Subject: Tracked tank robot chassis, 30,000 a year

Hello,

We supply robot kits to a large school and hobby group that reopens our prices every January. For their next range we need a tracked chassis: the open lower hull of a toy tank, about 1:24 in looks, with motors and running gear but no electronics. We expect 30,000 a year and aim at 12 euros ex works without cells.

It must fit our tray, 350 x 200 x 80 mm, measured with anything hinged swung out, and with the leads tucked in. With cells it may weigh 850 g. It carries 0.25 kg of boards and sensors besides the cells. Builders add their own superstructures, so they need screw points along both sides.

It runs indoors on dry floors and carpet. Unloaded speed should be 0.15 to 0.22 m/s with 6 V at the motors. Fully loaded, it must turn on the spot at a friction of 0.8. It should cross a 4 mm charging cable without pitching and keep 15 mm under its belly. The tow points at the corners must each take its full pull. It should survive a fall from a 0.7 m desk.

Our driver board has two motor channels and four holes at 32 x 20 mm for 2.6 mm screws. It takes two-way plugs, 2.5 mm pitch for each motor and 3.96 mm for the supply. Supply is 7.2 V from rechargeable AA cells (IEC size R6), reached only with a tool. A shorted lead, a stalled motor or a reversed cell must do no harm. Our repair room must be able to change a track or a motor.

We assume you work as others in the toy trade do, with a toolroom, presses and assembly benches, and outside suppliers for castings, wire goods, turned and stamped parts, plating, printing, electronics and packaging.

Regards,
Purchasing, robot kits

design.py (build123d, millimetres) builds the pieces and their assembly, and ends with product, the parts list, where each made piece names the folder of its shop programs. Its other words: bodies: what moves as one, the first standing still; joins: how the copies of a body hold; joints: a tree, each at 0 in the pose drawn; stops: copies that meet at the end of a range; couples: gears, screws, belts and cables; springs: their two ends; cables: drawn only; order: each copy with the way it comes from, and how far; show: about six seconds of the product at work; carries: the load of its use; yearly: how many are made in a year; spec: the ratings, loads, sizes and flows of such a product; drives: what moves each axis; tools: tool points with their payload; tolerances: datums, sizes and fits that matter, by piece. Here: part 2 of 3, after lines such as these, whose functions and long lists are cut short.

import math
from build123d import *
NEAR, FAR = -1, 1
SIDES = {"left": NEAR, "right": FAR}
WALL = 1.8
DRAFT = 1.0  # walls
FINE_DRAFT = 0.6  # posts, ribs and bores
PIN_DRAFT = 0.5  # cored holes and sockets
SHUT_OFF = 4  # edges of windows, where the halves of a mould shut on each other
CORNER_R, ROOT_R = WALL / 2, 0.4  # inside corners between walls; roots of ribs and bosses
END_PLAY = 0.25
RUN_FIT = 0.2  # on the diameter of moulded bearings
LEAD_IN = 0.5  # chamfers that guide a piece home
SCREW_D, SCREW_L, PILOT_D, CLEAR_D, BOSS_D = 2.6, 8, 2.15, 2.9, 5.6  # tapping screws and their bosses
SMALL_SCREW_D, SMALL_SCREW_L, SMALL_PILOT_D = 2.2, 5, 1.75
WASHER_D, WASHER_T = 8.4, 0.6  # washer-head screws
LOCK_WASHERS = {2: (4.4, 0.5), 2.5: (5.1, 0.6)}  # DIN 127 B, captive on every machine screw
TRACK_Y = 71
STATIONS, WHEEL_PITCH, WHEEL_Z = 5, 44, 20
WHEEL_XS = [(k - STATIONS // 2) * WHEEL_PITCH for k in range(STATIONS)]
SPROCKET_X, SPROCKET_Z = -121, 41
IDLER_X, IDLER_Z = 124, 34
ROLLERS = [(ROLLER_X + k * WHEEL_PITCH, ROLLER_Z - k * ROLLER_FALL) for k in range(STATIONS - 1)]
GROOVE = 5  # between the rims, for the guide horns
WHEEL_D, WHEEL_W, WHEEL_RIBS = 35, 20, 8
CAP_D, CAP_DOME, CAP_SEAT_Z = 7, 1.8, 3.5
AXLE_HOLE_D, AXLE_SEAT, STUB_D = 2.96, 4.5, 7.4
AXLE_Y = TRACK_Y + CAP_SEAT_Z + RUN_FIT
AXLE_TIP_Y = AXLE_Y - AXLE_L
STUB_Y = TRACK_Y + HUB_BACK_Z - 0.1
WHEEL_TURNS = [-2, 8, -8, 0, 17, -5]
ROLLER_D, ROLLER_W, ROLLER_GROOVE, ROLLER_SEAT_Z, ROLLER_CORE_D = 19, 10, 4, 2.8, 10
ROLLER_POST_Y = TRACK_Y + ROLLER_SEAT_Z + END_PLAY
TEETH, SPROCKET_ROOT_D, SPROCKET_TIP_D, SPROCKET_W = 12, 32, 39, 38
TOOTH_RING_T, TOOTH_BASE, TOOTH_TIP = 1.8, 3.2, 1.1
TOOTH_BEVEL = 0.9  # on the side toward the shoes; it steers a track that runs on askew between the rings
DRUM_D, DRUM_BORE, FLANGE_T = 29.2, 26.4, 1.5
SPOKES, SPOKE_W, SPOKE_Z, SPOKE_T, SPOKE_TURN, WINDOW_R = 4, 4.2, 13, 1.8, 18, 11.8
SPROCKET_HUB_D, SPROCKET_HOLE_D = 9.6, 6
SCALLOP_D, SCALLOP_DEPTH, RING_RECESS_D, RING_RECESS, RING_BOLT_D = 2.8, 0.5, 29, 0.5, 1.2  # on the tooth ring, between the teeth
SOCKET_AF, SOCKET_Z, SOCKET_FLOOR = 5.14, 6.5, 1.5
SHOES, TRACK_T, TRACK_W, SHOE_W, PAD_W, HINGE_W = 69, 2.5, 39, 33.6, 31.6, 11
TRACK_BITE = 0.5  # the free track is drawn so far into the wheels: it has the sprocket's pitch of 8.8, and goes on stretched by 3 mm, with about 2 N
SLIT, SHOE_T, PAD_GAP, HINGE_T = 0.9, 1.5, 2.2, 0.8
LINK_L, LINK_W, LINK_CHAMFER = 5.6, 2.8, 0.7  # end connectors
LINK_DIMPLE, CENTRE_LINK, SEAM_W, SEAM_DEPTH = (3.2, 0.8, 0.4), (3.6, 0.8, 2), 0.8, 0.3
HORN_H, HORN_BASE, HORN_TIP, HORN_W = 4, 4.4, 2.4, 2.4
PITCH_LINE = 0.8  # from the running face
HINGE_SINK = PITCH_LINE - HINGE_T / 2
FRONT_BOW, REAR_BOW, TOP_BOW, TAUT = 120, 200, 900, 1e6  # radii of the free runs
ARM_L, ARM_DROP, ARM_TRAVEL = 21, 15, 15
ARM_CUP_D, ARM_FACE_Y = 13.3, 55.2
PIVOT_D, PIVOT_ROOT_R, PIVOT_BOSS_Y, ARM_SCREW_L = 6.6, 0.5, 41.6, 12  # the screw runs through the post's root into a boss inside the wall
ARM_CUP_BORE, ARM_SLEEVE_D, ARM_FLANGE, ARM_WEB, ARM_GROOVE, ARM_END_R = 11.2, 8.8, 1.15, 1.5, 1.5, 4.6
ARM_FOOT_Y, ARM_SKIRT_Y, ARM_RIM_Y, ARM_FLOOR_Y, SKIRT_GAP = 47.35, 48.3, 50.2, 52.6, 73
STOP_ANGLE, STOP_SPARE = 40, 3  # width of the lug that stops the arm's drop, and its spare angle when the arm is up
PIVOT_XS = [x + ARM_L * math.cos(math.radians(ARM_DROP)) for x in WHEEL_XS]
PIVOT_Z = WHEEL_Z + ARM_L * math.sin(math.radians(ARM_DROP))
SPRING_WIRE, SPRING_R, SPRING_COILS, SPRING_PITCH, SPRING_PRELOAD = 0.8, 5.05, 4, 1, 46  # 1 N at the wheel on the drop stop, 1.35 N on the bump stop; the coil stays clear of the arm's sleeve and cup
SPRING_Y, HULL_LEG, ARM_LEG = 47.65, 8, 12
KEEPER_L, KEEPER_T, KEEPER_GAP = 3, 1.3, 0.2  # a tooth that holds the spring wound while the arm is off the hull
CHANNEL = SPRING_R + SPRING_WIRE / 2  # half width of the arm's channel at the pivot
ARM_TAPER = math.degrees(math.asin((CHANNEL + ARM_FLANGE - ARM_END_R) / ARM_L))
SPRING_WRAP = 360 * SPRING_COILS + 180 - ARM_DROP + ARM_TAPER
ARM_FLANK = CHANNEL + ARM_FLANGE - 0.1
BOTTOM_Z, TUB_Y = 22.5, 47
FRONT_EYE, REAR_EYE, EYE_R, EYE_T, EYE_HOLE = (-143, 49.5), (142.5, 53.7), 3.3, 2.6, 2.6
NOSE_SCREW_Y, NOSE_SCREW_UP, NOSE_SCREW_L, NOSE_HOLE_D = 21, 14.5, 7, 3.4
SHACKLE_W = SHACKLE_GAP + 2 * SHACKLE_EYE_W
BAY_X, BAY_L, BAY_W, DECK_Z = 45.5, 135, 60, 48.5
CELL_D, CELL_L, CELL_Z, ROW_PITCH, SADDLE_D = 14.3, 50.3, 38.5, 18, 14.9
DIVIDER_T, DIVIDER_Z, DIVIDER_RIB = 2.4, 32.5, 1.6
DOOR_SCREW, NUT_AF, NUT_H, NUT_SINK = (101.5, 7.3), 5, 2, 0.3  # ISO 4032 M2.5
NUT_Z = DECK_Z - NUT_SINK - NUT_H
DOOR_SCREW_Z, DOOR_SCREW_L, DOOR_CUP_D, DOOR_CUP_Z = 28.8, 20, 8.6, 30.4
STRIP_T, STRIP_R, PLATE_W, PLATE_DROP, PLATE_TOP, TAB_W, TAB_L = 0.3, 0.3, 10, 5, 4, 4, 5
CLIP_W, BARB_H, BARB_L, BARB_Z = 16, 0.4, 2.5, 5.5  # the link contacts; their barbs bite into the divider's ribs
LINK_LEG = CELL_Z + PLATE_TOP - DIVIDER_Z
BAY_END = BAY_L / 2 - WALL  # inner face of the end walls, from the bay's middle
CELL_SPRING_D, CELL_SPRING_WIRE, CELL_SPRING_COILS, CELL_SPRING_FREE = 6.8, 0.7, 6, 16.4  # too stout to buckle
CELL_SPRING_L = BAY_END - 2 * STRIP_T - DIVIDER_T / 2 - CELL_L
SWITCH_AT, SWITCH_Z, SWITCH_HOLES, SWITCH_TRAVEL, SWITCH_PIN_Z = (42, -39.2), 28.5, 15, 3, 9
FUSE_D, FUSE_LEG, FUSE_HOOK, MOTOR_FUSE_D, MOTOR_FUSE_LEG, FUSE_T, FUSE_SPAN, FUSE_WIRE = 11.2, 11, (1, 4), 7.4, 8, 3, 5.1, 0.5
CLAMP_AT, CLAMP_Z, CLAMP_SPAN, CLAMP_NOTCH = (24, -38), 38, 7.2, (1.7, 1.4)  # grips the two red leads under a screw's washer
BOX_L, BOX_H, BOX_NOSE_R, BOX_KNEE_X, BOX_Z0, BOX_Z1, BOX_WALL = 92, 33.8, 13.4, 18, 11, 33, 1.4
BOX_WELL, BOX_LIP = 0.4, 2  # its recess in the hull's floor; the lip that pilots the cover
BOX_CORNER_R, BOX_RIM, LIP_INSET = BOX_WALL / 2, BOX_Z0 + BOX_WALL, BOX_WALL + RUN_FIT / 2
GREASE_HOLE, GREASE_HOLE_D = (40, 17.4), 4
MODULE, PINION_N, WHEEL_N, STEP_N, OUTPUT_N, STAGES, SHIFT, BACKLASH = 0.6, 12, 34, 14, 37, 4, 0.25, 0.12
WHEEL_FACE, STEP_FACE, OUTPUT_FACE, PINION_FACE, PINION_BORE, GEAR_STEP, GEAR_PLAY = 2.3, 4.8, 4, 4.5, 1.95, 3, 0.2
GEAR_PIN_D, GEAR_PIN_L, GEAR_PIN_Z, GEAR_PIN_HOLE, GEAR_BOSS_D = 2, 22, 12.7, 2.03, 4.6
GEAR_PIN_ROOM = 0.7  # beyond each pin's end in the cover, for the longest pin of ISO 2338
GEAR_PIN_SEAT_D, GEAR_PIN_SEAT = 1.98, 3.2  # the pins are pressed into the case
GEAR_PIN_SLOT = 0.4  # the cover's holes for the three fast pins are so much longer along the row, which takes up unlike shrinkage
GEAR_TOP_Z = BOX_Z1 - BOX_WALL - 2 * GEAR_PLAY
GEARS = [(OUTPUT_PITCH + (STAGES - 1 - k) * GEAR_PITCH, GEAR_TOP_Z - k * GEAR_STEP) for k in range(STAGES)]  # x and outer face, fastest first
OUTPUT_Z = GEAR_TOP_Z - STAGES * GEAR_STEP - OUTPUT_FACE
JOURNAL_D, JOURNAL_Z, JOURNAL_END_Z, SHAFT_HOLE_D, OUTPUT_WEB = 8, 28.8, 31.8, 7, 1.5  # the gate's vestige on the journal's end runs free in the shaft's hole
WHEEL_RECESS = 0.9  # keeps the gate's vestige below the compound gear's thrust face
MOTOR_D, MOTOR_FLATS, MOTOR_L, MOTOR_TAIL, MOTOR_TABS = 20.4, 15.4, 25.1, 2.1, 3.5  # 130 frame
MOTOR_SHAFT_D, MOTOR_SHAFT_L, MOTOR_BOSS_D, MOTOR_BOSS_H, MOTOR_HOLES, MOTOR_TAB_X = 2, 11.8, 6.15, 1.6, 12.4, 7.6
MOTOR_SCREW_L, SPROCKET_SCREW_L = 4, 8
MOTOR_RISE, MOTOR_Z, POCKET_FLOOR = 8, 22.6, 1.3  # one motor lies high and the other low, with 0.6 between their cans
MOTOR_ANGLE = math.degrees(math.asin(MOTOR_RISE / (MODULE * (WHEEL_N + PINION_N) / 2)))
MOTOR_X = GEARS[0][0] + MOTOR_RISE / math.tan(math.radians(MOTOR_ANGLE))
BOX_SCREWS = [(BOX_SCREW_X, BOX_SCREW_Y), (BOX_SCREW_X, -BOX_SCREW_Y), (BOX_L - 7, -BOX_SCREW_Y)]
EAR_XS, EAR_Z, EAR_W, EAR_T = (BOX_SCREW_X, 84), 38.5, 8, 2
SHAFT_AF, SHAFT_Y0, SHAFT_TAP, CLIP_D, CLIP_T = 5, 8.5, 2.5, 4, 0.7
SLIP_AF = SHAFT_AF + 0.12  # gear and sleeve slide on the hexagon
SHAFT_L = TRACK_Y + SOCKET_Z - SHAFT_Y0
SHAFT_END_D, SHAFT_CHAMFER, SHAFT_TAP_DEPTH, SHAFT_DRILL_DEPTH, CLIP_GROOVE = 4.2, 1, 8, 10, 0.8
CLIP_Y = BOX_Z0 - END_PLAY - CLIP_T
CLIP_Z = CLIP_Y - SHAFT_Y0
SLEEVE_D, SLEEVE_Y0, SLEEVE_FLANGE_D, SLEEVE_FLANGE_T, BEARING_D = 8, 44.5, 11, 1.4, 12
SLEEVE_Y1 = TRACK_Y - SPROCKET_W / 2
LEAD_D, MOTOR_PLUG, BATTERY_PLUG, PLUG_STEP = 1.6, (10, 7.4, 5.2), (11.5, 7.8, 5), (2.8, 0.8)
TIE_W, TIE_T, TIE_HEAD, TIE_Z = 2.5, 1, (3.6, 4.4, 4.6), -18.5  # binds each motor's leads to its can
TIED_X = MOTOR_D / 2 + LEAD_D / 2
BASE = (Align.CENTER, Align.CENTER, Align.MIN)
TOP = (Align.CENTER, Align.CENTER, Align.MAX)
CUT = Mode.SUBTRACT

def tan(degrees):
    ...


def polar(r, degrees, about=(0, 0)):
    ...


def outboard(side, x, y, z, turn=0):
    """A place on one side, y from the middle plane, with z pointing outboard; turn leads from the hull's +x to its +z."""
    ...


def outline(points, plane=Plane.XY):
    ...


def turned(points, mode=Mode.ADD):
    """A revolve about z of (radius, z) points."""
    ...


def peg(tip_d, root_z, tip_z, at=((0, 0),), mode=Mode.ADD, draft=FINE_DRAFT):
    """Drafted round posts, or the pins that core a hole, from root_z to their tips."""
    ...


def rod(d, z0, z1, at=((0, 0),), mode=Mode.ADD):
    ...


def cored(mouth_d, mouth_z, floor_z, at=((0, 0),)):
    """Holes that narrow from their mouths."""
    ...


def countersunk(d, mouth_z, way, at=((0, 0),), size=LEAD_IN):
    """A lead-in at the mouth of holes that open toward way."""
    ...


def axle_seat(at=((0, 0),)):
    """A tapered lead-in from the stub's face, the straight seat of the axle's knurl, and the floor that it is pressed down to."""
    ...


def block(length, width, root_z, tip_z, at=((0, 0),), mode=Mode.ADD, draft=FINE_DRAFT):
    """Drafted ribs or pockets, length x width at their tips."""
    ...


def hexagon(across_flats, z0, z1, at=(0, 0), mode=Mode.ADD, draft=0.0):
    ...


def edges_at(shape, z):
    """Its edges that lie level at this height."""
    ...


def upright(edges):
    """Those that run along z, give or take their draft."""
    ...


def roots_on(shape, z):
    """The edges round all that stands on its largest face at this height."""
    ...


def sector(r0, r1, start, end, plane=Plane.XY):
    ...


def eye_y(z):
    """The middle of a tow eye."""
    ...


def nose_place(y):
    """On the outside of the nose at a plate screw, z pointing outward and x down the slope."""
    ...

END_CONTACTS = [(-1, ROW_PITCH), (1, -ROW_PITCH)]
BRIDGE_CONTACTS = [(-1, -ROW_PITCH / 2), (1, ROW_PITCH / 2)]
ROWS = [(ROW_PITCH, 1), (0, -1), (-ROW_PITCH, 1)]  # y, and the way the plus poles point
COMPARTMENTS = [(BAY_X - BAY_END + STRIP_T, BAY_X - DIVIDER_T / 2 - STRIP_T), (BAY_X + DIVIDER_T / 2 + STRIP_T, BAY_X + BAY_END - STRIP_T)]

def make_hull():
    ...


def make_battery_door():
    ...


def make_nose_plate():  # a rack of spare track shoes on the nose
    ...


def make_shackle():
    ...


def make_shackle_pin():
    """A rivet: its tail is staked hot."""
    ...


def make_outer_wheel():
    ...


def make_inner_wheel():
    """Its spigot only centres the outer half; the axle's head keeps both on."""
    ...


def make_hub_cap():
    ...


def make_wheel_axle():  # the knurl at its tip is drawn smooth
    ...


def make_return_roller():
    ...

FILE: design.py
def tapered_link(pivot_r, z):
    """The shank of the arm in plan: tangent to a circle of pivot_r at the pivot."""
    end_r = pivot_r - ARM_L * math.sin(math.radians(ARM_TAPER))
    with BuildSketch(Plane.XY.offset(z)) as sketch:
        with BuildLine():
            Polyline(polar(end_r, 90 - ARM_TAPER, (ARM_L, 0)), polar(pivot_r, 90 - ARM_TAPER), polar(pivot_r, ARM_TAPER - 90), polar(end_r, ARM_TAPER - 90, (ARM_L, 0)))
            CenterArc((ARM_L, 0), end_r, ARM_TAPER - 90, 180 - 2 * ARM_TAPER)
        make_face()
    return sketch.sketch


def make_swing_arm():
    """The pivot is the z axis and the wheel's axle lies on +x; z is the distance from the hull's middle plane."""
    axle, notch = [(ARM_L, 0)], (STOP_ANGLE + ARM_TRAVEL + STOP_SPARE) / 2
    with BuildPart() as arm:
        peg(ARM_CUP_D - 0.2, ARM_RIM_Y, ARM_FACE_Y, draft=DRAFT)
        fillet(arm.edges().sort_by(Axis.Z)[-1], 2)
        rod(ARM_CUP_D - 0.2, ARM_SKIRT_Y, ARM_RIM_Y)
        extrude(tapered_link(ARM_FLANK, ARM_RIM_Y), ARM_FLOOR_Y + ARM_WEB - ARM_RIM_Y, taper=DRAFT)
        peg(ARM_CUP_BORE, ARM_SKIRT_Y, ARM_FLOOR_Y, mode=CUT)
        extrude(tapered_link(CHANNEL + 0.04, ARM_SKIRT_Y), ARM_FLOOR_Y - ARM_SKIRT_Y, taper=FINE_DRAFT, mode=CUT)
        for start, end in ((180 - notch, 180 + notch), (-SKIRT_GAP, SKIRT_GAP)):  # the skirt is open for the stop lug and toward the channel
            extrude(sector(ARM_CUP_BORE / 2 - 0.5, ARM_CUP_D, start, end, Plane.XY.offset(ARM_SKIRT_Y)), ARM_RIM_Y - ARM_SKIRT_Y, mode=CUT)
        # a bar in the channel takes the wheel's twisting moment, and leaves a groove on each side for the spring's leg
        bar = [(x, j * (CHANNEL - ARM_GROOVE - x * tan(ARM_TAPER))) for j in (-1, 1) for x in (ARM_CUP_BORE / 2 + 0.2, ARM_L)[::-j]]
        extrude(outline(bar, Plane.XY.offset(ARM_FLOOR_Y)).faces()[0], ARM_FLOOR_Y - ARM_RIM_Y, dir=(0, 0, -1))
        peg(ARM_SLEEVE_D, ARM_FLOOR_Y, ARM_FOOT_Y)
        chamfer(arm.edges().filter_by(GeomType.CIRCLE).sort_by(Axis.Z)[0], 0.2)
        # a keeper for the spring's hull leg, one for each hand; it stands clear of the leg once the peg has taken it
        with Locations(*[Rot(0, 0, j * ARM_DROP) * Pos(KEEPER_L / 2, j * (CHANNEL + KEEPER_GAP + KEEPER_T / 2), ARM_FOOT_Y) for j in (-1, 1)]):
            Box(KEEPER_L, KEEPER_T, ARM_RIM_Y - ARM_FOOT_Y, align=BASE)
        peg(STUB_D, ARM_FLOOR_Y, STUB_Y, axle)
        peg(STUB_D, ARM_FLOOR_Y, ARM_RIM_Y, axle)
        peg(PIVOT_D + RUN_FIT, ARM_FOOT_Y, ARM_FACE_Y, mode=CUT)
        countersunk(PIVOT_D + RUN_FIT, ARM_FOOT_Y, -1, size=0.35)
        axle_seat(axle)
        peg(AXLE_HOLE_D, ARM_RIM_Y, AXLE_TIP_Y - ARM_WEB, axle, CUT)
    return arm.part


SPRING_RISE = SPRING_PITCH * SPRING_WRAP / 360


def spring_tips():
    """Of the left spring: the leg under the hull's peg, and the leg in the arm."""
    leaves = 90 - SPRING_WRAP
    return (-HULL_LEG, SPRING_R, 0), (*polar(ARM_LEG, leaves - 90, polar(SPRING_R, leaves)), SPRING_RISE)


def make_left_arm_spring():  # the coils are drawn as a plain ring
    first, last = spring_tips()
    leaves = (*polar(SPRING_R, 90 - SPRING_WRAP), SPRING_RISE)
    with BuildPart() as spring:
        rod(2 * SPRING_R + SPRING_WIRE + 0.02, -SPRING_WIRE / 2 - 0.01, SPRING_RISE + SPRING_WIRE / 2 + 0.01)
        rod(2 * SPRING_R - SPRING_WIRE - 0.02, -SPRING_WIRE, SPRING_RISE + SPRING_WIRE, mode=CUT)
        for tip, root in ((first, (0, SPRING_R, 0)), (last, leaves)):
            leg = Vector(root) - Vector(tip)
            with Locations(Plane(tip, z_dir=leg)):
                Cylinder(SPRING_WIRE / 2, leg.length, align=BASE)
    return spring.part


def make_right_arm_spring():
    left = make_left_arm_spring()
    with BuildPart() as spring:
        mirror(left, about=Plane.XZ)
    return spring.part


def spoke_windows(z):
    with BuildSketch(Plane.XY.offset(z)) as windows:
        Circle(WINDOW_R)
        with PolarLocations(0, SPOKES // 2, SPOKE_TURN, 180):
            Rectangle(DRUM_D, SPOKE_W, mode=CUT)
        fillet([v for v in windows.vertices() if math.hypot(v.X, v.Y) < SPOKE_W], 6.2)
        fillet([v for v in windows.vertices() if math.hypot(v.X, v.Y) > WINDOW_R - 0.01], 0.7)
    return windows.sketch


# the bevelled side of the teeth as (radius, z), from their roots to beyond their tips
TOOTH_SIDE = [(SPROCKET_ROOT_D / 2 + k * (SPROCKET_TIP_D - SPROCKET_ROOT_D) / 2, SPROCKET_W / 2 - TOOTH_RING_T + k * TOOTH_BEVEL) for k in (0, 1.5)]


def sprocket_drum():
    """Tooth ring, drum, flange and spokes of one half, from the track's middle outward."""
    root, drum, bore, face = SPROCKET_ROOT_D / 2, DRUM_D / 2, DRUM_BORE / 2, SPROCKET_W / 2
    ring, flange, web = face - TOOTH_RING_T, GROOVE / 2 + FLANGE_T, SPOKE_Z - SPOKE_T
    with BuildPart(mode=Mode.PRIVATE) as half:
        turned([(0, web), (bore - 0.15, web), (bore, GROOVE / 2), (root, GROOVE / 2), (root, flange - 0.2), (drum, flange), (drum, ring - 0.1), (root - 0.2, ring), (root - 0.2, face), (bore + 0.2, face), (bore, face - 0.3), (bore - 0.15, SPOKE_Z), (0, SPOKE_Z)])
        with BuildSketch(Plane.XY.offset(ring)):
            with PolarLocations(0, TEETH):
                with BuildSketch(mode=Mode.PRIVATE) as tooth:
                    Polygon((root - 0.8, -TOOTH_BASE / 2 - 0.4), (root + 0.2, -TOOTH_BASE / 2), (SPROCKET_TIP_D / 2, -TOOTH_TIP / 2), (SPROCKET_TIP_D / 2, TOOTH_TIP / 2), (root + 0.2, TOOTH_BASE / 2), (root - 0.8, TOOTH_BASE / 2 + 0.4), align=None)
                    fillet(tooth.vertices().group_by(Axis.X)[-1], 0.45)
                add(tooth.sketch)
        extrude(amount=TOOTH_RING_T)
        turned([*TOOTH_SIDE, (TOOTH_SIDE[-1][0], ring)], CUT)
        gaps = [(k + 0.5) * 360 / TEETH for k in range(TEETH)]
        rod(SCALLOP_D, ring, face, [polar(root - 0.2 - SCALLOP_DEPTH + SCALLOP_D / 2, a) for a in gaps], CUT)
        rod(RING_RECESS_D, face - RING_RECESS, face, mode=CUT)
        rod(RING_BOLT_D, face - RING_RECESS, face, [polar(RING_RECESS_D / 2 - RING_BOLT_D / 3, a) for a in gaps])
        extrude(spoke_windows(web), SPOKE_T, mode=CUT)
        with Locations((0, 0, SPOKE_Z)), PolarLocations(9.2, SPOKES, SPOKE_TURN):
            Box(6.6, 1.8, 0.6, align=TOP, mode=CUT)
    return half.part


def make_outer_sprocket():
    floor = SOCKET_Z + SOCKET_FLOOR
    drum = sprocket_drum()
    with BuildPart() as sprocket:
        add(drum)
        peg(SPROCKET_HUB_D - 0.6, SPOKE_Z - SPOKE_T, 0)
        rod(SPROCKET_HUB_D, SPOKE_Z, SPOKE_Z + 0.3)
        peg(SPROCKET_HOLE_D, SPOKE_Z + 0.3, floor, mode=CUT)
        hexagon(SOCKET_AF, 0, SOCKET_Z, mode=CUT, draft=PIN_DRAFT)
        rod(CLEAR_D, 0, floor, mode=CUT)
    return sprocket.part


def make_inner_sprocket():
    drum = sprocket_drum()
    with BuildPart() as sprocket:
        add(drum)
        peg(SPROCKET_HUB_D - 0.6, SPOKE_Z - SPOKE_T, 0)
        peg(SPROCKET_HUB_D - 0.6, SPOKE_Z, SPROCKET_W / 2)
        hexagon(SOCKET_AF, 0, SOCKET_Z, mode=CUT, draft=PIN_DRAFT)
        peg(SPROCKET_HOLE_D, SPROCKET_W / 2, SOCKET_Z, mode=CUT)
    return sprocket.part


def track_path():
    """The pitch line as arcs (centre, radius, first heading, last heading), from the sprocket along the floor and back over the rollers."""
    wheels = [((SPROCKET_X, SPROCKET_Z), SPROCKET_ROOT_D, FRONT_BOW), ((WHEEL_XS[0], WHEEL_Z), WHEEL_D, TAUT), ((WHEEL_XS[-1], WHEEL_Z), WHEEL_D, REAR_BOW), ((IDLER_X, IDLER_Z), WHEEL_D, TOP_BOW), (ROLLERS[-1], ROLLER_D, TAUT), (ROLLERS[0], ROLLER_D, TAUT)]
    runs, lift = [], PITCH_LINE - TRACK_BITE
    for (p, d0, bow), (q, d1, _) in zip(wheels, wheels[1:] + wheels[:1]):
        a, b, span = bow - d0 / 2 - lift, bow - d1 / 2 - lift, math.dist(p, q)
        inward = math.degrees(math.atan2(q[1] - p[1], q[0] - p[0]) + math.acos((a * a + span * span - b * b) / (2 * a * span)))
        sweep_angle = 2 * math.degrees(math.asin(math.sqrt((span * span - (a - b) ** 2) / (4 * a * b))))
        runs.append((polar(a, inward, p), bow, inward - 90, inward - 90 + sweep_angle))
    arcs = []
    for (centre, d, _), before, run in zip(wheels, runs[-1:] + runs, runs):
        arcs += [(centre, d / 2 + lift, before[3], before[3] + (run[2] - before[3]) % 360), run]
    return arcs


TRACK_PATH = track_path()
TRACK_L = sum(r * math.radians(b - a) for _, r, a, b in TRACK_PATH)
TRACK_PITCH = TRACK_L / SHOES


def track_place(pitches):
    """On the running face, so many pitches on from the top of the sprocket; x along the track, y toward the wheels."""
    s = (pitches * TRACK_PITCH + TRACK_PATH[0][1] * math.radians(180 - TRACK_PATH[0][2] % 360)) % TRACK_L
    for centre, r, a, b in TRACK_PATH:
        if s <= r * math.radians(b - a):
            heading = a + math.degrees(s / r)
            return Location(polar(r - PITCH_LINE, heading - 90, centre), heading)
        s -= r * math.radians(b - a)


def make_track():
    """Shoes with their guide horns, joined by a hinge web in the middle and a connector at each edge: x along the hull, y up, z across."""
    # The joints are thin and limp: in TPE of 15 MPa, 5 N mm bends one round the sprocket, so the track's tension draws a moulded bend flat to 2 mm.
    # It is moulded in its running outline, not as a round ring
    shoe, pad, link = (TRACK_PITCH - SLIT) / 2, (TRACK_PITCH - PAD_GAP) / 2, LINK_L / 2
    inner, outer, c = -HINGE_SINK, 0.1 - TRACK_T, LINK_CHAMFER
    with BuildPart() as plate:
        extrude(outline([(shoe, 0), (-shoe, 0), (-shoe, -SHOE_T), (-pad, -SHOE_T), (0.2 - pad, -TRACK_T), (pad - 0.2, -TRACK_T), (pad, -SHOE_T), (shoe, -SHOE_T)]), PAD_W / 2, both=True)
        Box(2 * shoe, HINGE_SINK + HINGE_T, SHOE_W, align=(Align.CENTER, Align.MAX, Align.CENTER))  # the thin edges that carry the connectors
        extrude(outline([(-HORN_BASE / 2, 0), (HORN_BASE / 2, 0), (HORN_TIP / 2, HORN_H), (-HORN_TIP / 2, HORN_H)]), HORN_W / 2, both=True)
        with Locations((0, -TRACK_T, 0)):
            Box(TRACK_PITCH, 2 * SEAM_DEPTH, SEAM_W, mode=CUT)
    with BuildPart() as hinge:
        with Locations((0, -PITCH_LINE, 0)):
            Box(3 * SLIT, HINGE_T, HINGE_W)
            Box(*CENTRE_LINK, align=(Align.CENTER, Align.MAX, Align.CENTER))
    with BuildPart() as connectors:
        with BuildSketch(Plane.XY.offset(TRACK_W / 2)):
            Polygon((link - c, inner), (c - link, inner), (-link, inner - c), (-link, outer + c), (c - link, outer), (link - c, outer), (link, outer + c), (link, inner - c), align=None)
        extrude(amount=-LINK_W)
        with Locations((0, (inner + outer) / 2, TRACK_W / 2)):
            Box(*LINK_DIMPLE, align=TOP, mode=CUT)
        mirror(about=Plane.XY)
    shoes, joints = ([track_place(k + half) for k in range(SHOES)] for half in (0, 0.5))
    with BuildPart() as track:
        add([at * plate.part for at in shoes] + [at * web.part for at in joints for web in (hinge, connectors)])
    return track.part


# ---------------------------------------------------------------- gearbox


def gear_outline(teeth, shift, z, phase=0.0):
    """Involute teeth, 20 degrees, with a tooth phase pitches on from +x."""
    pitch = MODULE * teeth / 2
    base, tip, root = pitch * math.cos(math.radians(20)), pitch + MODULE * (1 + shift), pitch - MODULE * (1.25 - shift)
    involute = lambda r: math.degrees(math.tan(a := math.acos(min(base / r, 1))) - a)
    thickness = MODULE * (math.pi / 2 + 2 * shift * tan(20)) - BACKLASH / 2
    half = lambda r: math.degrees(thickness / 2 / pitch) + involute(pitch) - involute(r)
    radii = (root, (max(base, root) + tip) / 2, tip)
    with BuildSketch(Plane.XY.offset(z)) as sketch:
        with BuildLine():
            edges = []
            for k in range(teeth):
                mid = 360 * (k + phase) / teeth
                rising, falling = ([polar(r, mid + way * half(r)) for r in radii] for way in (-1, 1))
                edges += [Edge.make_three_point_arc(*rising), Edge.make_line(rising[2], falling[2]), Edge.make_three_point_arc(*falling[::-1]), Edge.make_line(falling[0], polar(root, mid + 360 / teeth - half(root)))]
            add(edges)
        make_face()
    return sketch.sketch


def make_motor_pinion():
    with BuildPart() as pinion:
        extrude(gear_outline(PINION_N, SHIFT, -PINION_FACE), PINION_FACE)
        tip = MODULE * (PINION_N / 2 + 1 + SHIFT)
        turned([(tip - LEAD_IN, 0), (tip + LEAD_IN, 0), (tip + LEAD_IN, -2 * LEAD_IN)], CUT)  # leads it into mesh as the box is closed
        turned([(0, 0), (PINION_BORE / 2, 0), (PINION_BORE / 2, 0.3 - PINION_FACE), (MOTOR_SHAFT_D / 2 + 0.25, -PINION_FACE), (0, -PINION_FACE)], CUT)
    return pinion.part


def make_compound_gear():
    with BuildPart() as gear:
        extrude(gear_outline(WHEEL_N, -SHIFT, -WHEEL_FACE), WHEEL_FACE)
        extrude(gear_outline(STEP_N, SHIFT, -WHEEL_FACE - STEP_FACE, phase=0.5), STEP_FACE)
        turned([(3, 0), (7.8, 0), (7.7, -WHEEL_RECESS), (3.1, -WHEEL_RECESS)], CUT)
        rod(GEAR_PIN_D + 0.15, -WHEEL_FACE - STEP_FACE, 0, mode=CUT)
        countersunk(GEAR_PIN_D + 0.15, 0, 1, size=0.3)
    return gear.part


def make_output_gear():
    top, web = OUTPUT_Z + OUTPUT_FACE, OUTPUT_Z + OUTPUT_WEB
    with BuildPart() as gear:
        extrude(gear_outline(OUTPUT_N, -SHIFT, OUTPUT_Z), OUTPUT_FACE)
        turned([(JOURNAL_D / 2, top), (8.4, top), (8.3, web), (JOURNAL_D / 2, web)], CUT)
        peg(JOURNAL_D, web, JOURNAL_END_Z)
        peg(JOURNAL_D, OUTPUT_Z, BOX_Z0 - END_PLAY)
        fillet(edges_at(gear, web), OUTPUT_WEB / 3)
        fillet(roots_on(gear, OUTPUT_Z), LEAD_IN)  # lies in the lead-in of the cover's bore
        chamfer(gear.edges().sort_by(Axis.Z)[0], 0.3)
        hexagon(SLIP_AF, BOX_Z0 - END_PLAY, top - 1, mode=CUT)
        with BuildSketch(Plane.XY.offset(top - 1)) as bore:  # clear of the shaft
            RegularPolygon(SLIP_AF / 2 + 0.08, 6, major_radius=False)
            fillet(bore.vertices(), LEAD_IN)
        extrude(amount=JOURNAL_END_Z - top + 1, taper=-PIN_DRAFT, mode=CUT)
    return gear.part


def box_outline(inset, z, corner_r=0.0):
    r, high = BOX_NOSE_R - inset, BOX_H / 2 - inset
    slope = math.degrees(math.atan2(BOX_H / 2, BOX_KNEE_X) - math.asin(BOX_NOSE_R / math.hypot(BOX_H / 2, BOX_KNEE_X)))
    knee = BOX_KNEE_X + inset * tan(slope / 2)
    with BuildSketch(Plane.XY.offset(z)) as sketch:
        with BuildLine():
            CenterArc((0, 0), r, 90 + slope, 180 - 2 * slope)
            Polyline(polar(r, 270 - slope), (knee, -high), (BOX_L - inset, -high), (BOX_L - inset, high), (knee, high), polar(r, 90 + slope))
        make_face()
        if corner_r:
            fillet(sketch.vertices().group_by(Axis.X)[-1], corner_r)
    return sketch.sketch


def motor_outline(grow, z, at=(0, 0)):
    with BuildSketch(Plane.XY.offset(z)) as sketch:
        with Locations(at):
            Circle(MOTOR_D / 2 + grow)
            Rectangle(2 * MOTOR_D, MOTOR_FLATS + 2 * grow, mode=Mode.INTERSECT)
    return sketch.sketch


def make_gearbox_case():
    rim, floor, pin_end = BOX_RIM, BOX_Z1 - BOX_WALL, GEAR_PIN_Z + GEAR_PIN_L
    with BuildPart() as case:
        extrude(box_outline(0, rim), BOX_Z1 - rim, taper=FINE_DRAFT)
        extrude(box_outline(BOX_WALL, rim, BOX_CORNER_R), floor - rim, taper=FINE_DRAFT, mode=CUT)
        peg(BOSS_D, floor, rim, BOX_SCREWS)
        fillet(upright(case.edges(Select.NEW)), BOX_CORNER_R)
        fillet(edges_at(case, floor), ROOT_R)
        extrude(motor_outline(0.2, rim, (MOTOR_X, MOTOR_RISE)), MOTOR_Z + GEAR_PLAY - rim, taper=FINE_DRAFT, mode=CUT)  # room for the motor's flat
        with Locations(Pos(GREASE_HOLE[0], BOX_H / 2 - BOX_WALL / 2, GREASE_HOLE[1])):
            Cylinder(GREASE_HOLE_D / 2, 3, rotation=(90, 0, 0), mode=CUT)
        # bearing, the pins' bosses and the ears
        rod(JOURNAL_D + 3.4, JOURNAL_Z, floor)
        for x, z in GEARS[1:]:
            peg(GEAR_BOSS_D, floor, z + GEAR_PLAY, [(x, 0)])
        fillet(roots_on(case, floor), BOX_CORNER_R)
        peg(GEAR_BOSS_D, floor, GEAR_TOP_Z + GEAR_PLAY, [(GEARS[0][0], 0)])
        peg(GEAR_BOSS_D, BOX_Z1, pin_end + 1, [(x, 0) for x, _ in GEARS])
        block(EAR_W, EAR_T - 0.08, BOX_Z1, EAR_Z + EAR_W / 2, [(x, 0) for x in EAR_XS])
        fillet(roots_on(case, BOX_Z1), BOX_WALL / 4)
        cored(PILOT_D, rim, BOX_Z1, BOX_SCREWS)
        peg(CLEAR_D, BOX_Z1, rim + SCREW_L + 1, BOX_SCREWS, CUT)
        for x, z in GEARS:
            peg(GEAR_PIN_SEAT_D, z, pin_end - GEAR_PIN_SEAT, [(x, 0)], CUT, PIN_DRAFT)
            rod(GEAR_PIN_SEAT_D, pin_end - GEAR_PIN_SEAT, pin_end, [(x, 0)], CUT)
            countersunk(GEAR_PIN_D, z + GEAR_PLAY, -1, [(x, 0)], 0.3)
        peg(JOURNAL_D + RUN_FIT, JOURNAL_Z, JOURNAL_END_Z + GEAR_PLAY, mode=CUT)
        countersunk(JOURNAL_D + RUN_FIT, JOURNAL_Z, -1)
        rod(SHAFT_HOLE_D, JOURNAL_END_Z, BOX_Z1, mode=CUT)
        rod(MOTOR_SHAFT_D + 1, floor, BOX_Z1, [(MOTOR_X, MOTOR_RISE)], CUT)
        with Locations(*[(x, 0, EAR_Z) for x in EAR_XS]):
            Cylinder(CLEAR_D / 2, 2 * EAR_T, rotation=(90, 0, 0), mode=CUT)
    return case.part


def motor_pocket():
    """The room for the motor's can in the cover."""
    with BuildPart(mode=Mode.PRIVATE) as pocket:
        extrude(motor_outline(0.2, BOX_Z0, (MOTOR_X, MOTOR_RISE)), MOTOR_Z - BOX_Z0, taper=FINE_DRAFT)
        fillet(pocket.edges() - edges_at(pocket, BOX_Z0), BOX_CORNER_R)
    return pocket.part


def cover_limit():
    """The cover's plate, and the room that the case leaves above it; its leaning side opens a window in the motor's pocket."""
    with BuildPart(mode=Mode.PRIVATE) as limit:
        extrude(box_outline(0, BOX_Z0), BOX_WALL)
        extrude(box_outline(LIP_INSET, BOX_RIM), BOX_Z1 - BOX_RIM, taper=SHUT_OFF)
    return limit.part


def pin_slot(x, z, width):
    with BuildSketch(Plane.XY.offset(z)) as slot:
        with Locations((x, 0)):
            SlotCenterToCenter(GEAR_PIN_SLOT, width)
    return slot.sketch


def make_gearbox_cover():
    rim, motor, pin_foot = BOX_RIM, (MOTOR_X, MOTOR_RISE), GEAR_PIN_Z - GEAR_PIN_ROOM
    bosses = [(x, z - WHEEL_FACE - STEP_FACE - GEAR_PLAY) for x, z in GEARS]
    with BuildPart(mode=Mode.PRIVATE) as lip:
        extrude(box_outline(LIP_INSET, BOX_Z0, BOX_CORNER_R), BOX_WALL + BOX_LIP / 2)
        extrude(box_outline(LIP_INSET, rim + BOX_LIP / 2, BOX_CORNER_R), BOX_LIP / 2, taper=30)
        extrude(box_outline(LIP_INSET + BOX_WALL, rim, BOX_CORNER_R), BOX_LIP, mode=CUT)
        fillet(edges_at(lip, rim), ROOT_R)
        with Locations(*[(x, y, rim) for x, y in BOX_SCREWS]):
            Box(BOSS_D + 1, BOSS_D + 1, BOX_LIP, align=BASE, mode=CUT)
        extrude(motor_outline(BOX_WALL / 2, rim, motor), BOX_LIP, mode=CUT)
    with BuildPart() as cover:
        extrude(box_outline(-BOX_WALL, BOX_Z0), BOX_WALL)
        extrude(motor_outline(BOX_WALL + 0.2, rim, motor), MOTOR_Z + POCKET_FLOOR - rim, taper=FINE_DRAFT)
        fillet(cover.edges().filter_by_position(Axis.Z, rim + 1, MOTOR_Z), BOX_CORNER_R + BOX_WALL)
        for x, top in bosses[1:]:
            peg(GEAR_BOSS_D, rim, top, [(x, 0)])
        rod(JOURNAL_D + 3.4, rim, OUTPUT_Z - GEAR_PLAY)
        fillet(roots_on(cover, rim), BOX_CORNER_R)
        with Locations(Pos(GEARS[0][0], 0) * Rot(0, 0, MOTOR_ANGLE)):
            peg(GEAR_BOSS_D, rim, bosses[0][1])
            peg(GEAR_BOSS_D, rim, MOTOR_Z + POCKET_FLOOR, [(GEAR_BOSS_D / 3, 0)])  # ties the first boss to the motor's pocket
        add(cover_limit(), mode=Mode.INTERSECT)
        add(lip.part)
        # The slowest pin, which bears most, has the only round hole; the slots hold the others across the row, the way their teeth push them.
        for x, top in bosses[:-1]:
            extrude(pin_slot(x, pin_foot, GEAR_PIN_HOLE), top - pin_foot, taper=-PIN_DRAFT, mode=CUT)
            loft([pin_slot(x, top - LEAD_IN - 0.1, GEAR_PIN_D), pin_slot(x, top, GEAR_PIN_D + RUN_FIT + 2 * LEAD_IN)], mode=CUT)
        x, top = bosses[-1]
        peg(GEAR_PIN_HOLE, top, pin_foot, [(x, 0)], CUT, PIN_DRAFT)
        countersunk(GEAR_PIN_D + RUN_FIT, top, 1, [(x, 0)])
        add(motor_pocket(), mode=CUT)
        rod(MOTOR_BOSS_D + 0.1, MOTOR_Z, BOX_Z1, [motor], CUT)
        rod(2.2, MOTOR_Z, BOX_Z1, [(MOTOR_X + i * MOTOR_HOLES / 2, MOTOR_RISE) for i in (-1, 1)], CUT)
        peg(JOURNAL_D + RUN_FIT, OUTPUT_Z, BOX_Z0, mode=CUT)
        countersunk(JOURNAL_D + RUN_FIT, OUTPUT_Z - GEAR_PLAY, 1)
        rod(CLEAR_D, BOX_Z0, rim, BOX_SCREWS, CUT)
    return cover.part

def make_drive_shaft():  # hexagon bar
    end, corner, groove = SHAFT_END_D / 2, SHAFT_END_D / 2 + SHAFT_CHAMFER, CLIP_Z + CLIP_T - CLIP_GROOVE
    with BuildPart() as shaft:
        hexagon(SHAFT_AF, 0, SHAFT_L)
        turned([(0, 0), (end, 0), (corner, SHAFT_CHAMFER), (corner, SHAFT_L - SHAFT_CHAMFER), (end, SHAFT_L), (0, SHAFT_L)], Mode.INTERSECT)
        turned([(CLIP_D / 2, groove), (corner, groove), (corner, CLIP_Z + CLIP_T), (CLIP_D / 2, CLIP_Z + CLIP_T)], CUT)  # for DIN 6799-4
        core = (SHAFT_TAP - 0.45) / 2
        turned([(0, SHAFT_L), (SHAFT_TAP / 2, SHAFT_L), (SHAFT_TAP / 2, SHAFT_L - SHAFT_TAP_DEPTH), (core, SHAFT_L - SHAFT_TAP_DEPTH), (core, SHAFT_L - SHAFT_DRILL_DEPTH), (0, SHAFT_L - SHAFT_DRILL_DEPTH - core / tan(59))], CUT)
    return shaft.part


def make_shaft_sleeve():
    with BuildPart() as sleeve:
        peg(SLEEVE_D, SLEEVE_Y1 - SLEEVE_FLANGE_T, SLEEVE_Y0)
        chamfer(sleeve.edges().sort_by(Axis.Z)[0], 0.3)
        rod(SLEEVE_FLANGE_D, SLEEVE_Y1 - SLEEVE_FLANGE_T, SLEEVE_Y1)
        hexagon(SLIP_AF, SLEEVE_Y0, SLEEVE_Y1, mode=CUT)
    return sleeve.part


# ---------------------------------------------------------------- battery contacts

TAB_Z = DECK_Z - CELL_Z


def contact_plate(width):
    """Its back lies on x = 0 with the cell's axis at z = 0; the tab is folded over the deck."""
    r, t = STRIP_R, STRIP_T
    with BuildPart(mode=Mode.PRIVATE) as contact:
        with BuildSketch(Plane.YZ):
            with Locations((0, (PLATE_TOP - PLATE_DROP) / 2)):
                RectangleRounded(width, PLATE_TOP + PLATE_DROP, 1)
        extrude(amount=-t)
        with BuildSketch(Plane.XZ):
            with BuildLine():
                FilletPolyline((-t / 2, PLATE_TOP), (-t / 2, TAB_Z + r / 2 + t / 2), (TAB_L, TAB_Z + r / 2 + t / 2), radius=r + t / 2)
            trace(line_width=t)
        extrude(amount=TAB_W / 2, both=True)
    return contact.part


def make_end_contact():
    return contact_plate(PLATE_W)


def make_bridge_contact():
    return contact_plate(PLATE_W + ROW_PITCH)


def make_link_contact():  # a clip on the divider
    half = (DIVIDER_T + STRIP_T) / 2
    with BuildPart() as link:
        with BuildSketch(Plane.XZ):
            with BuildLine():
                FilletPolyline((-half, LINK_LEG), (-half, -STRIP_T / 2), (half, -STRIP_T / 2), (half, LINK_LEG), radius=STRIP_R + STRIP_T / 2)
            trace(line_width=STRIP_T)
        extrude(amount=CLIP_W / 2, both=True)
        for x in (-half, half):
            for j in (-1, 1):
                barb = [(j * CLIP_W / 2, BARB_Z), (j * (CLIP_W / 2 + BARB_H), BARB_Z), (j * CLIP_W / 2, BARB_Z + BARB_L)]
                extrude(outline(barb, Plane.YZ.offset(x)), STRIP_T / 2, both=True)
    return link.part


def make_cell_spring():
    with BuildPart() as spring:
        rod(CELL_SPRING_D, 0, CELL_SPRING_L)
        rod(CELL_SPRING_D - 2 * CELL_SPRING_WIRE, 0, CELL_SPRING_L, mode=CUT)
    return spring.part


# ---------------------------------------------------------------- bought parts


def pan_screw(d, length, head_d, head_h, point, washer=False):
    """A cross-recessed pan head; point is the length of the tapered tip."""
    tip = d / 10 if point > d / 2 else d / 2 - point
    flange = [(WASHER_D / 2, 0), (WASHER_D / 2, WASHER_T), (head_d / 2, WASHER_T)] if washer else [(head_d / 2, 0)]
    with BuildPart(mode=Mode.PRIVATE) as screw:
        turned([(0, -length), (tip, -length), (d / 2, point - length), (d / 2, 0), *flange, (head_d / 2, 0.55 * head_h), (0.43 * head_d, 0.82 * head_h), (0.31 * head_d, head_h), (0, head_h)])
        slot = [(-0.29 * head_d, head_h), (0.29 * head_d, head_h), (0.08 * head_d, 0.25 * head_h), (-0.08 * head_d, 0.25 * head_h)]
        for plane in (Plane.XZ, Plane.YZ):
            extrude(outline(slot, plane), 0.065 * head_d, both=True, mode=CUT)
    return screw.part


def make_washer_screw(length=SCREW_L):
    return pan_screw(SCREW_D, length, 4.6, 1.9, 1.2, washer=True)


def locked_screw(d, length, head_d, head_h):
    """An ISO 7045 screw with its captive spring washer, pressed flat; the washer's free face is z = 0."""
    washer_d, washer_t = LOCK_WASHERS[d]
    screw = pan_screw(d, length, head_d, head_h, 0.12 * d)
    with BuildPart() as locked:
        add(Pos(0, 0, washer_t) * screw)
        rod(washer_d, 0, washer_t)
    return locked.part


def make_door_nut():
    with BuildPart() as nut:
        hexagon(NUT_AF, 0, NUT_H)
        rod(2.5, 0, NUT_H, mode=CUT)
    return nut.part


def make_cable_tie():  # round the motor's can and its two leads
    bulge = [polar(MOTOR_D / 2, -43), (TIED_X + LEAD_D / 2, -LEAD_D), (TIED_X + LEAD_D / 2, LEAD_D), polar(MOTOR_D / 2, 43)]
    bundle = motor_outline(0, 0) + outline(bulge)
    with BuildPart() as tie:
        with BuildSketch():
            offset(bundle, TIE_T)
            add(bundle, mode=CUT)
        extrude(amount=TIE_W / 2, both=True)
        with Locations((-MOTOR_D / 2 - 0.1, 0, 0)):
            Box(*TIE_HEAD, align=(Align.MAX, Align.CENTER, Align.CENTER))
    return tie.part


def make_e_clip():
    with BuildPart() as clip:
        rod(9, 0, CLIP_T)
        rod(CLIP_D, 0, CLIP_T, mode=CUT)
        extrude(outline([(0, -1.7), (1.5, -1.7), (5, -2.2), (5, 2.2), (1.5, 1.7), (0, 1.7)]), CLIP_T, mode=CUT)
        for start in (65, 205):
            extrude(sector(1.9, 3.2, start, start + 90), CLIP_T, mode=CUT)
    return clip.part


def make_gear_pin():
    with BuildPart() as pin:
        rod(GEAR_PIN_D, 0, GEAR_PIN_L)
        chamfer(pin.edges().filter_by(GeomType.CIRCLE), 0.2)
    return pin.part


def make_cell():
    r = CELL_D / 2
    with BuildPart() as cell:
        turned([(0, 0), (r - 0.4, 0), (r, 0.5), (r, CELL_L - 1.7), (r - 0.4, CELL_L - 1.2), (2.55, CELL_L - 1.2), (2.55, CELL_L), (0, CELL_L)])
    return cell.part


def make_motor():
    with BuildPart() as motor:
        extrude(motor_outline(0, 0), -MOTOR_L)
        fillet(motor.faces().sort_by(Axis.Z)[-1].edges(), 0.9)
        rod(MOTOR_BOSS_D, -MOTOR_L - MOTOR_TAIL, MOTOR_BOSS_H)
        rod(MOTOR_SHAFT_D + 0.04, -MOTOR_L + 1, MOTOR_BOSS_H, mode=CUT)
        with Locations(*[(i * MOTOR_TAB_X, 0, -MOTOR_L) for i in (-1, 1)]):
            Box(0.4, 2, MOTOR_TABS, align=TOP)
        rod(2, -3.5, 0, [(i * MOTOR_HOLES / 2, 0) for i in (-1, 1)], CUT)
    return motor.part


def make_motor_shaft():  # the knurl under the pinion is drawn smooth
    with BuildPart() as shaft:
        rod(MOTOR_SHAFT_D, 1.1 - MOTOR_L, MOTOR_SHAFT_L)
        chamfer(shaft.edges().group_by(Axis.Z)[-1], 0.2)
    return shaft.part


def leaded_disc(d, thickness, legs):
    """A dipped disc on the z axis, and straight wires from it, each given by its start and end as (x, y, z) points."""
    with BuildPart(mode=Mode.PRIVATE) as disc:
        Cylinder(d / 2, thickness)
        fillet(disc.edges().filter_by(GeomType.CIRCLE), thickness / 2 - 0.2)
        for start, end in legs:
            leg = Vector(end) - Vector(start)
            with Locations(Plane(start, z_dir=leg)):
                Cylinder(FUSE_WIRE / 2, leg.length, align=BASE)
    return disc.part


def make_capacitor():
    return leaded_disc(4.5, 1.8, [((i * 1.5, 0, 0), (i * (MOTOR_TAB_X - 0.2), 0, 0)) for i in (-1, 1)])


def ptc_fuse(d, leg):
    return leaded_disc(d, FUSE_T, [((i * FUSE_SPAN / 2, 0, 0), (i * FUSE_SPAN / 2, -leg, 0)) for i in (-1, 1)])


def make_fuse():  # one leg is bent over, to lie on the plus tab
    disc, knee = ptc_fuse(FUSE_D, FUSE_LEG), -FUSE_LEG - FUSE_HOOK[0]
    with BuildPart() as fuse:
        add(disc)
        with BuildLine(Plane.YZ.offset(FUSE_SPAN / 2)) as hook:
            FilletPolyline((-FUSE_LEG, 0), (knee, 0), (knee, FUSE_HOOK[1]), radius=FUSE_WIRE)
        with BuildSketch(Plane.XZ.offset(FUSE_LEG)):
            with Locations((FUSE_SPAN / 2, 0)):
                Circle(FUSE_WIRE / 2)
        sweep(path=hook.line)
    return fuse.part


def make_motor_fuse():
    return ptc_fuse(MOTOR_FUSE_D, MOTOR_FUSE_LEG)


def make_switch():
    with BuildPart() as switch:
        Box(SWITCH_HOLES + 4.6, 5.8, 0.5, align=BASE)
        Box(10.4, 5.8, 6, align=BASE)
        with GridLocations(SWITCH_TRAVEL, 0, 3, 1):
            Box(0.6, 1.6, SWITCH_PIN_Z, align=BASE)
        Box(3 + SWITCH_TRAVEL, 3.1, 1.2, align=BASE, mode=CUT)
        with Locations((0, 0, 1.2)):
            Box(3 + SWITCH_TRAVEL, 4.5, 1.6, align=BASE, mode=CUT)
        rod(SMALL_SCREW_D + 0.1, 0, 1, [(i * SWITCH_HOLES / 2, 0) for i in (-1, 1)], CUT)
    return switch.part


def make_switch_lever():
    with BuildPart() as lever:
        with Locations((0, 0, 2.75)):
            Box(3, 4.4, 1.5, align=TOP)
            Box(3, 3, SWITCH_Z - BOTTOM_Z + 4, align=TOP)
    return lever.part


def plug_housing(size, pitch):
    """A two-way crimp housing; the wires enter at x = 0."""
    length, width, height = size
    with BuildPart(mode=Mode.PRIVATE) as plug:
        with Locations((length / 2, 0, 0)):
            Box(length, width, height)
        chamfer(plug.faces().sort_by(Axis.X)[-1].edges(), 0.4)
        with Locations((0.5, 0, -0.4)):
            Box(1, width + 1.2, height + 0.8)  # grip flange
        with Locations(*[(0.45 * length, j * (width / 2 - 1.2), height / 2) for j in (-1, 1)]):
            Box(0.7 * length, 0.9, 1.4)  # keys
        with Locations(*[(x, j * pitch / 2, 0) for x in (0, length) for j in (-1, 1)]):
            Box(3, 1.8, 1.8, mode=CUT)  # wire and pin entries
    return plug.part


MOTOR_PLUG_PITCH, BATTERY_PLUG_PITCH = 2.5, 3.96


def make_motor_plug():
    return plug_housing(MOTOR_PLUG, MOTOR_PLUG_PITCH)


def make_battery_plug():
    length, width, height = BATTERY_PLUG
    housing = plug_housing(BATTERY_PLUG, BATTERY_PLUG_PITCH)
    with BuildPart() as plug:
        add(housing)
        with Locations((length, 0, height / 2 - PLUG_STEP[1])):
            Box(2 * PLUG_STEP[0], width, height, align=BASE, mode=CUT)  # the stepped nose
    return plug.part


# ---------------------------------------------------------------- places

FLIP = Rot(180, 0, 0)
ARM_PLACES = [(side, x, wheel_x) for side in SIDES.values() for x, wheel_x in zip(PIVOT_XS, WHEEL_XS)]
WHEEL_PLACES = [(side, x, z, turn) for side in SIDES.values() for (x, z), turn in zip([(x, WHEEL_Z) for x in WHEEL_XS] + [(IDLER_X, IDLER_Z)], WHEEL_TURNS)]
ROLLER_PLACES = [(side, x, z) for side in SIDES.values() for x, z in ROLLERS]
BOXES = [outboard(side, SPROCKET_X, 0, SPROCKET_Z) for side in SIDES.values()]
MOTORS = [box * Pos(MOTOR_X, MOTOR_RISE, MOTOR_Z) for box in BOXES]
PINION_TURN = MOTOR_ANGLE * (1 + WHEEL_N / PINION_N) + 180 + 180 / PINION_N
FRONT_SWING, REAR_SWING = (116, 291), (268, 480)
# side, eye, the way the bow points, and the ends of its swing
SHACKLES = [(NEAR, FRONT_EYE, 138, FRONT_SWING), (FAR, FRONT_EYE, 270, FRONT_SWING), (NEAR, REAR_EYE, 270, REAR_SWING), (FAR, REAR_EYE, 270, REAR_SWING)]
CELL_PLACES = [Pos(ends[way < 0], y, CELL_Z) * Rot(0, 90 * way, 0) for y, way in ROWS for ends in COMPARTMENTS]  # at the foot of each spring
SWITCH_PLACE = Pos(*SWITCH_AT, SWITCH_Z)
FUSE_PLACE = Pos(BAY_X + BAY_END + TAB_L + FUSE_WIRE, -ROW_PITCH - FUSE_SPAN / 2, DECK_Z + STRIP_R / 2 + STRIP_T + FUSE_WIRE / 2 - FUSE_HOOK[0] - FUSE_LEG) * Rot(0, 0, 90) * Rot(-90, 0, 0)  # hangs on the plus tab
MOTOR_FUSE_PLACE = Pos(-MOTOR_TAB_X - 0.2 - MOTOR_FUSE_LEG, -FUSE_SPAN / 2, 1 - MOTOR_L - MOTOR_TABS) * Rot(0, 0, 90)  # on a motor's plus tab
LEFT_PLUG = Pos(-126, -71, 68) * Rot(0, 0, 188) * Rot(0, 25, 0) * Rot(-15, 0, 0)
RIGHT_PLUG = Pos(80.5, 51, 66) * Rot(0, 0, 12) * Rot(0, -20, 0) * Rot(-15, 0, 0)
SUPPLY_PLUG = Pos(-42, -49.5, 100.5) * Rot(0, 0, 202) * Rot(0, 12, 0) * Rot(22, 0, 0)


def contact_place(end, y):
    return Pos(BAY_X + end * BAY_END, y, CELL_Z) * Rot(0, 0, 90 - 90 * end)


def point(place, x=0, y=0, z=0):
    return [round(v, 2) for v in (place * Pos(x, y, z)).position]


if __name__ == "__main__":
    case, cover, compound, output, pinion = make_gearbox_case(), make_gearbox_cover(), make_compound_gear(), make_output_gear(), make_motor_pinion()
    motor, motor_shaft, capacitor, motor_fuse, gear_pin = make_motor(), make_motor_shaft(), make_capacitor(), make_motor_fuse(), make_gear_pin()
    shaft, sleeve, e_clip, outer_sprocket, inner_sprocket = make_drive_shaft(), make_shaft_sleeve(), make_e_clip(), make_outer_sprocket(), make_inner_sprocket()
    arm, left_spring, right_spring, axle = make_swing_arm(), make_left_arm_spring(), make_right_arm_spring(), make_wheel_axle()
    outer_wheel, inner_wheel, hub_cap, roller, track = make_outer_wheel(), make_inner_wheel(), make_hub_cap(), make_return_roller(), make_track()
    shackle, shackle_pin, motor_plug, cable_tie = make_shackle(), make_shackle_pin(), make_motor_plug(), make_cable_tie()
    end_contact, bridge_contact, link_contact, cell_spring, cell = make_end_contact(), make_bridge_contact(), make_link_contact(), make_cell_spring(), make_cell()
    washer_screw, nose_screw, arm_screw = make_washer_screw(), make_washer_screw(NOSE_SCREW_L), make_washer_screw(ARM_SCREW_L)
    box_screw, switch_screw = pan_screw(SCREW_D, SCREW_L, 4.9, 2.16, 2.08), pan_screw(SMALL_SCREW_D, SMALL_SCREW_L, 4.2, 1.83, 1.76)
    motor_screw, sprocket_screw, door_screw = locked_screw(2, MOTOR_SCREW_L, 4, 1.6), locked_screw(SHAFT_TAP, SPROCKET_SCREW_L, 5, 2.1), locked_screw(2.5, DOOR_SCREW_L, 5, 2.1)
    assembly = Compound(children=[
        Location() * make_hull(),  # Hull-1
        Location() * make_battery_door(),  # Battery door-1
        Pos(*DOOR_SCREW, DOOR_SCREW_Z) * FLIP * door_screw,  # Door screw-1
        Pos(*DOOR_SCREW, NUT_Z) * make_door_nut(),  # Door nut-1
        nose_place(0) * make_nose_plate(),  # Nose plate-1
        *[nose_place(side * NOSE_SCREW_Y) * Pos(0, 0, -WALL) * FLIP * nose_screw for side in SIDES.values()],  # Nose screw
        *[Pos(x, side * eye_y(z), z) * Rot(0, -angle, 0) * shackle for side, (x, z), angle, _ in SHACKLES],  # Shackle
        *[outboard(side, x, eye_y(z) + SHACKLE_W / 2, z) * shackle_pin for side, (x, z), _, _ in SHACKLES],  # Shackle pin
        *[box * case for box in BOXES],  # Gearbox case
        *[box * cover for box in BOXES],  # Gearbox cover
        *[box * Pos(x, y, BOX_Z0) * FLIP * box_screw for box in BOXES for x, y in BOX_SCREWS],  # Cover screw
        *[Pos(SPROCKET_X + x, side * EAR_Z, SPROCKET_Z + EAR_T / 2) * box_screw for side in SIDES.values() for x in EAR_XS],  # Gearbox screw
        *[at * motor for at in MOTORS],  # Motor
        *[at * motor_shaft for at in MOTORS],  # Motor shaft
        *[at * Pos(i * MOTOR_HOLES / 2, 0, POCKET_FLOOR) * motor_screw for at in MOTORS for i in (-1, 1)],  # Motor screw
        *[at * Pos(0, 0, -MOTOR_L - MOTOR_TAIL - 1) * capacitor for at in MOTORS],  # Capacitor
        *[at * MOTOR_FUSE_PLACE * motor_fuse for at in MOTORS],  # Motor fuse
        *[at * Pos(0, 0, TIE_Z) * cable_tie for at in MOTORS],  # Cable tie
        *[box * Pos(MOTOR_X, MOTOR_RISE, GEAR_TOP_Z) * Rot(0, 0, PINION_TURN) * pinion for box in BOXES],  # Motor pinion
        *[box * Pos(x, 0, GEAR_PIN_Z) * gear_pin for box in BOXES for x, _ in GEARS],  # Gear pin
        *[box * Pos(x, 0, z) * compound for box in BOXES for x, z in GEARS],  # Compound gear
        *[box * output for box in BOXES],  # Output gear
        *[box * Pos(0, 0, SHAFT_Y0) * shaft for box in BOXES],  # Drive shaft
        *[box * sleeve for box in BOXES],  # Shaft sleeve
        *[outboard(side, SPROCKET_X, CLIP_Y, SPROCKET_Z, 270) * e_clip for side in SIDES.values()],  # E-clip
        *[box * Pos(0, 0, TRACK_Y) * FLIP * inner_sprocket for box in BOXES],  # Inner sprocket
        *[box * Pos(0, 0, TRACK_Y) * outer_sprocket for box in BOXES],  # Outer sprocket
        *[box * Pos(0, 0, TRACK_Y + SOCKET_Z + SOCKET_FLOOR) * sprocket_screw for box in BOXES],  # Sprocket screw
        *[outboard(NEAR, x, SPRING_Y, PIVOT_Z) * left_spring for x in PIVOT_XS],  # Left arm spring
        *[outboard(FAR, x, SPRING_Y, PIVOT_Z) * right_spring for x in PIVOT_XS],  # Right arm spring
        *[outboard(side, x, 0, PIVOT_Z, 180 + ARM_DROP) * arm for side, x, _ in ARM_PLACES],  # Swing arm
        *[outboard(side, x, ARM_FACE_Y + END_PLAY, PIVOT_Z, 30) * arm_screw for side, x, _ in ARM_PLACES],  # Arm screw
        *[outboard(side, x, TRACK_Y, z, turn) * inner_wheel for side, x, z, turn in WHEEL_PLACES],  # Inner wheel
        *[outboard(side, x, TRACK_Y, z, turn) * outer_wheel for side, x, z, turn in WHEEL_PLACES],  # Outer wheel
        *[outboard(side, x, AXLE_Y, z) * axle for side, x, z, _ in WHEEL_PLACES],  # Wheel axle
        *[outboard(side, x, TRACK_Y + CAP_SEAT_Z, z) * hub_cap for side, x, z, _ in WHEEL_PLACES],  # Hub cap
        *[outboard(side, x, TRACK_Y, z) * roller for side, x, z in ROLLER_PLACES],  # Return roller
        *[outboard(side, x, ROLLER_POST_Y, z, 30) * washer_screw for side, x, z in ROLLER_PLACES],  # Roller screw
        *[Pos(0, side * TRACK_Y, 0) * Rot(90, 0, 0) * track for side in SIDES.values()],  # Track
        *[contact_place(end, y) * end_contact for end, y in END_CONTACTS],  # End contact
        *[contact_place(end, y) * bridge_contact for end, y in BRIDGE_CONTACTS],  # Bridge contact
        *[Pos(BAY_X, y, DIVIDER_Z) * link_contact for y, _ in ROWS],  # Link contact
        *[at * cell_spring for at in CELL_PLACES],  # Cell spring
        *[at * Pos(0, 0, CELL_SPRING_L) * cell for at in CELL_PLACES],  # Cell
        SWITCH_PLACE * make_switch(),  # Switch-1
        SWITCH_PLACE * Pos(SWITCH_TRAVEL / 2, 0, 0) * make_switch_lever(),  # Switch lever-1
        *[SWITCH_PLACE * Pos(i * SWITCH_HOLES / 2, 0, 0.5) * switch_screw for i in (-1, 1)],  # Switch screw
        FUSE_PLACE * make_fuse(),  # Fuse-1
        Pos(*CLAMP_AT, CLAMP_Z) * washer_screw,  # Clamp screw-1
        *[at * motor_plug for at in (LEFT_PLUG, RIGHT_PLUG)],  # Motor plug
        SUPPLY_PLUG * make_battery_plug(),  # Battery plug-1
    ])


# ---------------------------------------------------------------- product

HULL_COLOUR, WHEEL_COLOUR = "#2a2f38 plastic", "#566a88 plastic"
FORWARD = [0, -1, 0]  # the wheels' axis: a positive turn drives toward the sprocket end
MOTOR_RPM, MOTOR_RATED, MOTOR_STALL, EFFICIENCY = 11500, 0.0007, 0.0028, 0.65  # at 6 V, N m; it stalls at 0.68 A behind its fuse
MOTOR_NAME, SWITCH_NAME = "small brushed DC motor 130, 6 V (3 to 12 V), 11500 rpm, 0.8 A stalled, knurled shaft", "panel slide switch SPDT, holes 15 mm apart, 30 V 3 A, lever 7"
UP, DOWN = [0, 0, 1], [0, 0, -1]


def made(name, material, finish, **more):
    return {name: {"folder": name.lower().replace(" ", "_"), "material": material, "finish": finish, **more}}


def washer_screw_entry(length, finish):
    thread = {"male": True, "d": SCREW_D, "pitch": -1.1, "from": [0, 0, 0], "to": [0, 0, -length]}
    return {"bought": f"washer-head tapping screw PWA {SCREW_D} x {length}, cross recess", "material": "steel", "finish": finish, "grams": 0.6, "threads": [thread]}


def locked_screw_entry(d, pitch, length, finish):
    thread = {"male": True, "d": d, "pitch": pitch, "from": [0, 0, 0], "to": [0, 0, LOCK_WASHERS[d][1] - length]}
    return {"bought": f"pan head screw M{d} x {length}, cross recess, with captive spring washer", "material": "steel", "finish": finish, "threads": [thread]}


def copies(name, count, first=1):
    return [f"{name}-{first + k}" for k in range(count)]


pieces = {
    **made("Hull", "ABS", HULL_COLOUR), **made("Battery door", "ABS", HULL_COLOUR), **made("Nose plate", "ABS", WHEEL_COLOUR),
    **made("Shackle", "ABS", WHEEL_COLOUR), **made("Shackle pin", "ABS", WHEEL_COLOUR, set=True),
    **made("Gearbox case", "ABS", "black plastic"), **made("Gearbox cover", "ABS", "black plastic"),
    **made("Motor pinion", "acetal (POM)", "white plastic"), **made("Compound gear", "acetal (POM)", "white plastic"), **made("Output gear", "acetal (POM)", "white plastic"),
    **made("Drive shaft", "free-cutting steel 11SMnPb30", "zinc steel"), **made("Shaft sleeve", "acetal (POM)", "black plastic"),
    **made("Inner sprocket", "ABS", WHEEL_COLOUR), **made("Outer sprocket", "ABS", WHEEL_COLOUR), **made("Swing arm", "ABS", "black plastic"),
    **made("Left arm spring", "spring steel", "steel"), **made("Right arm spring", "spring steel", "steel"),
    **made("Inner wheel", "ABS", WHEEL_COLOUR), **made("Outer wheel", "ABS", WHEEL_COLOUR), **made("Hub cap", "ABS", WHEEL_COLOUR),
    **made("Wheel axle", "cold-heading steel C10C", "zinc steel"), **made("Return roller", "ABS", WHEEL_COLOUR), **made("Track", "TPE", "#1b1d22 plastic"),
    **made("End contact", "brass C260", "nickel", set=True), **made("Bridge contact", "brass C260", "nickel", set=True),
    **made("Link contact", "brass C260", "nickel", flexible=True), **made("Cell spring", "spring steel", "nickel"),
    "Motor": {"bought": MOTOR_NAME, "material": "steel", "finish": "zinc steel", "grams": 17, "threads": [{"male": False, "d": 2, "pitch": 0.4, "from": [i * MOTOR_HOLES / 2, 0, 0], "to": [i * MOTOR_HOLES / 2, 0, -3.5]} for i in (-1, 1)]},
    "Motor shaft": {"bought": MOTOR_NAME, "material": "steel", "finish": "steel", "grams": 0.9},
    "Capacitor": {"bought": "ceramic disc capacitor 100 nF 50 V", "material": "ceramic", "finish": "#c98a3c plastic", "grams": 0.15},
    "Switch": {"bought": SWITCH_NAME, "material": "steel", "finish": "zinc steel", "grams": 1.2},
    "Switch lever": {"bought": SWITCH_NAME, "material": "acetal (POM)", "finish": "black plastic", "grams": 0.15},
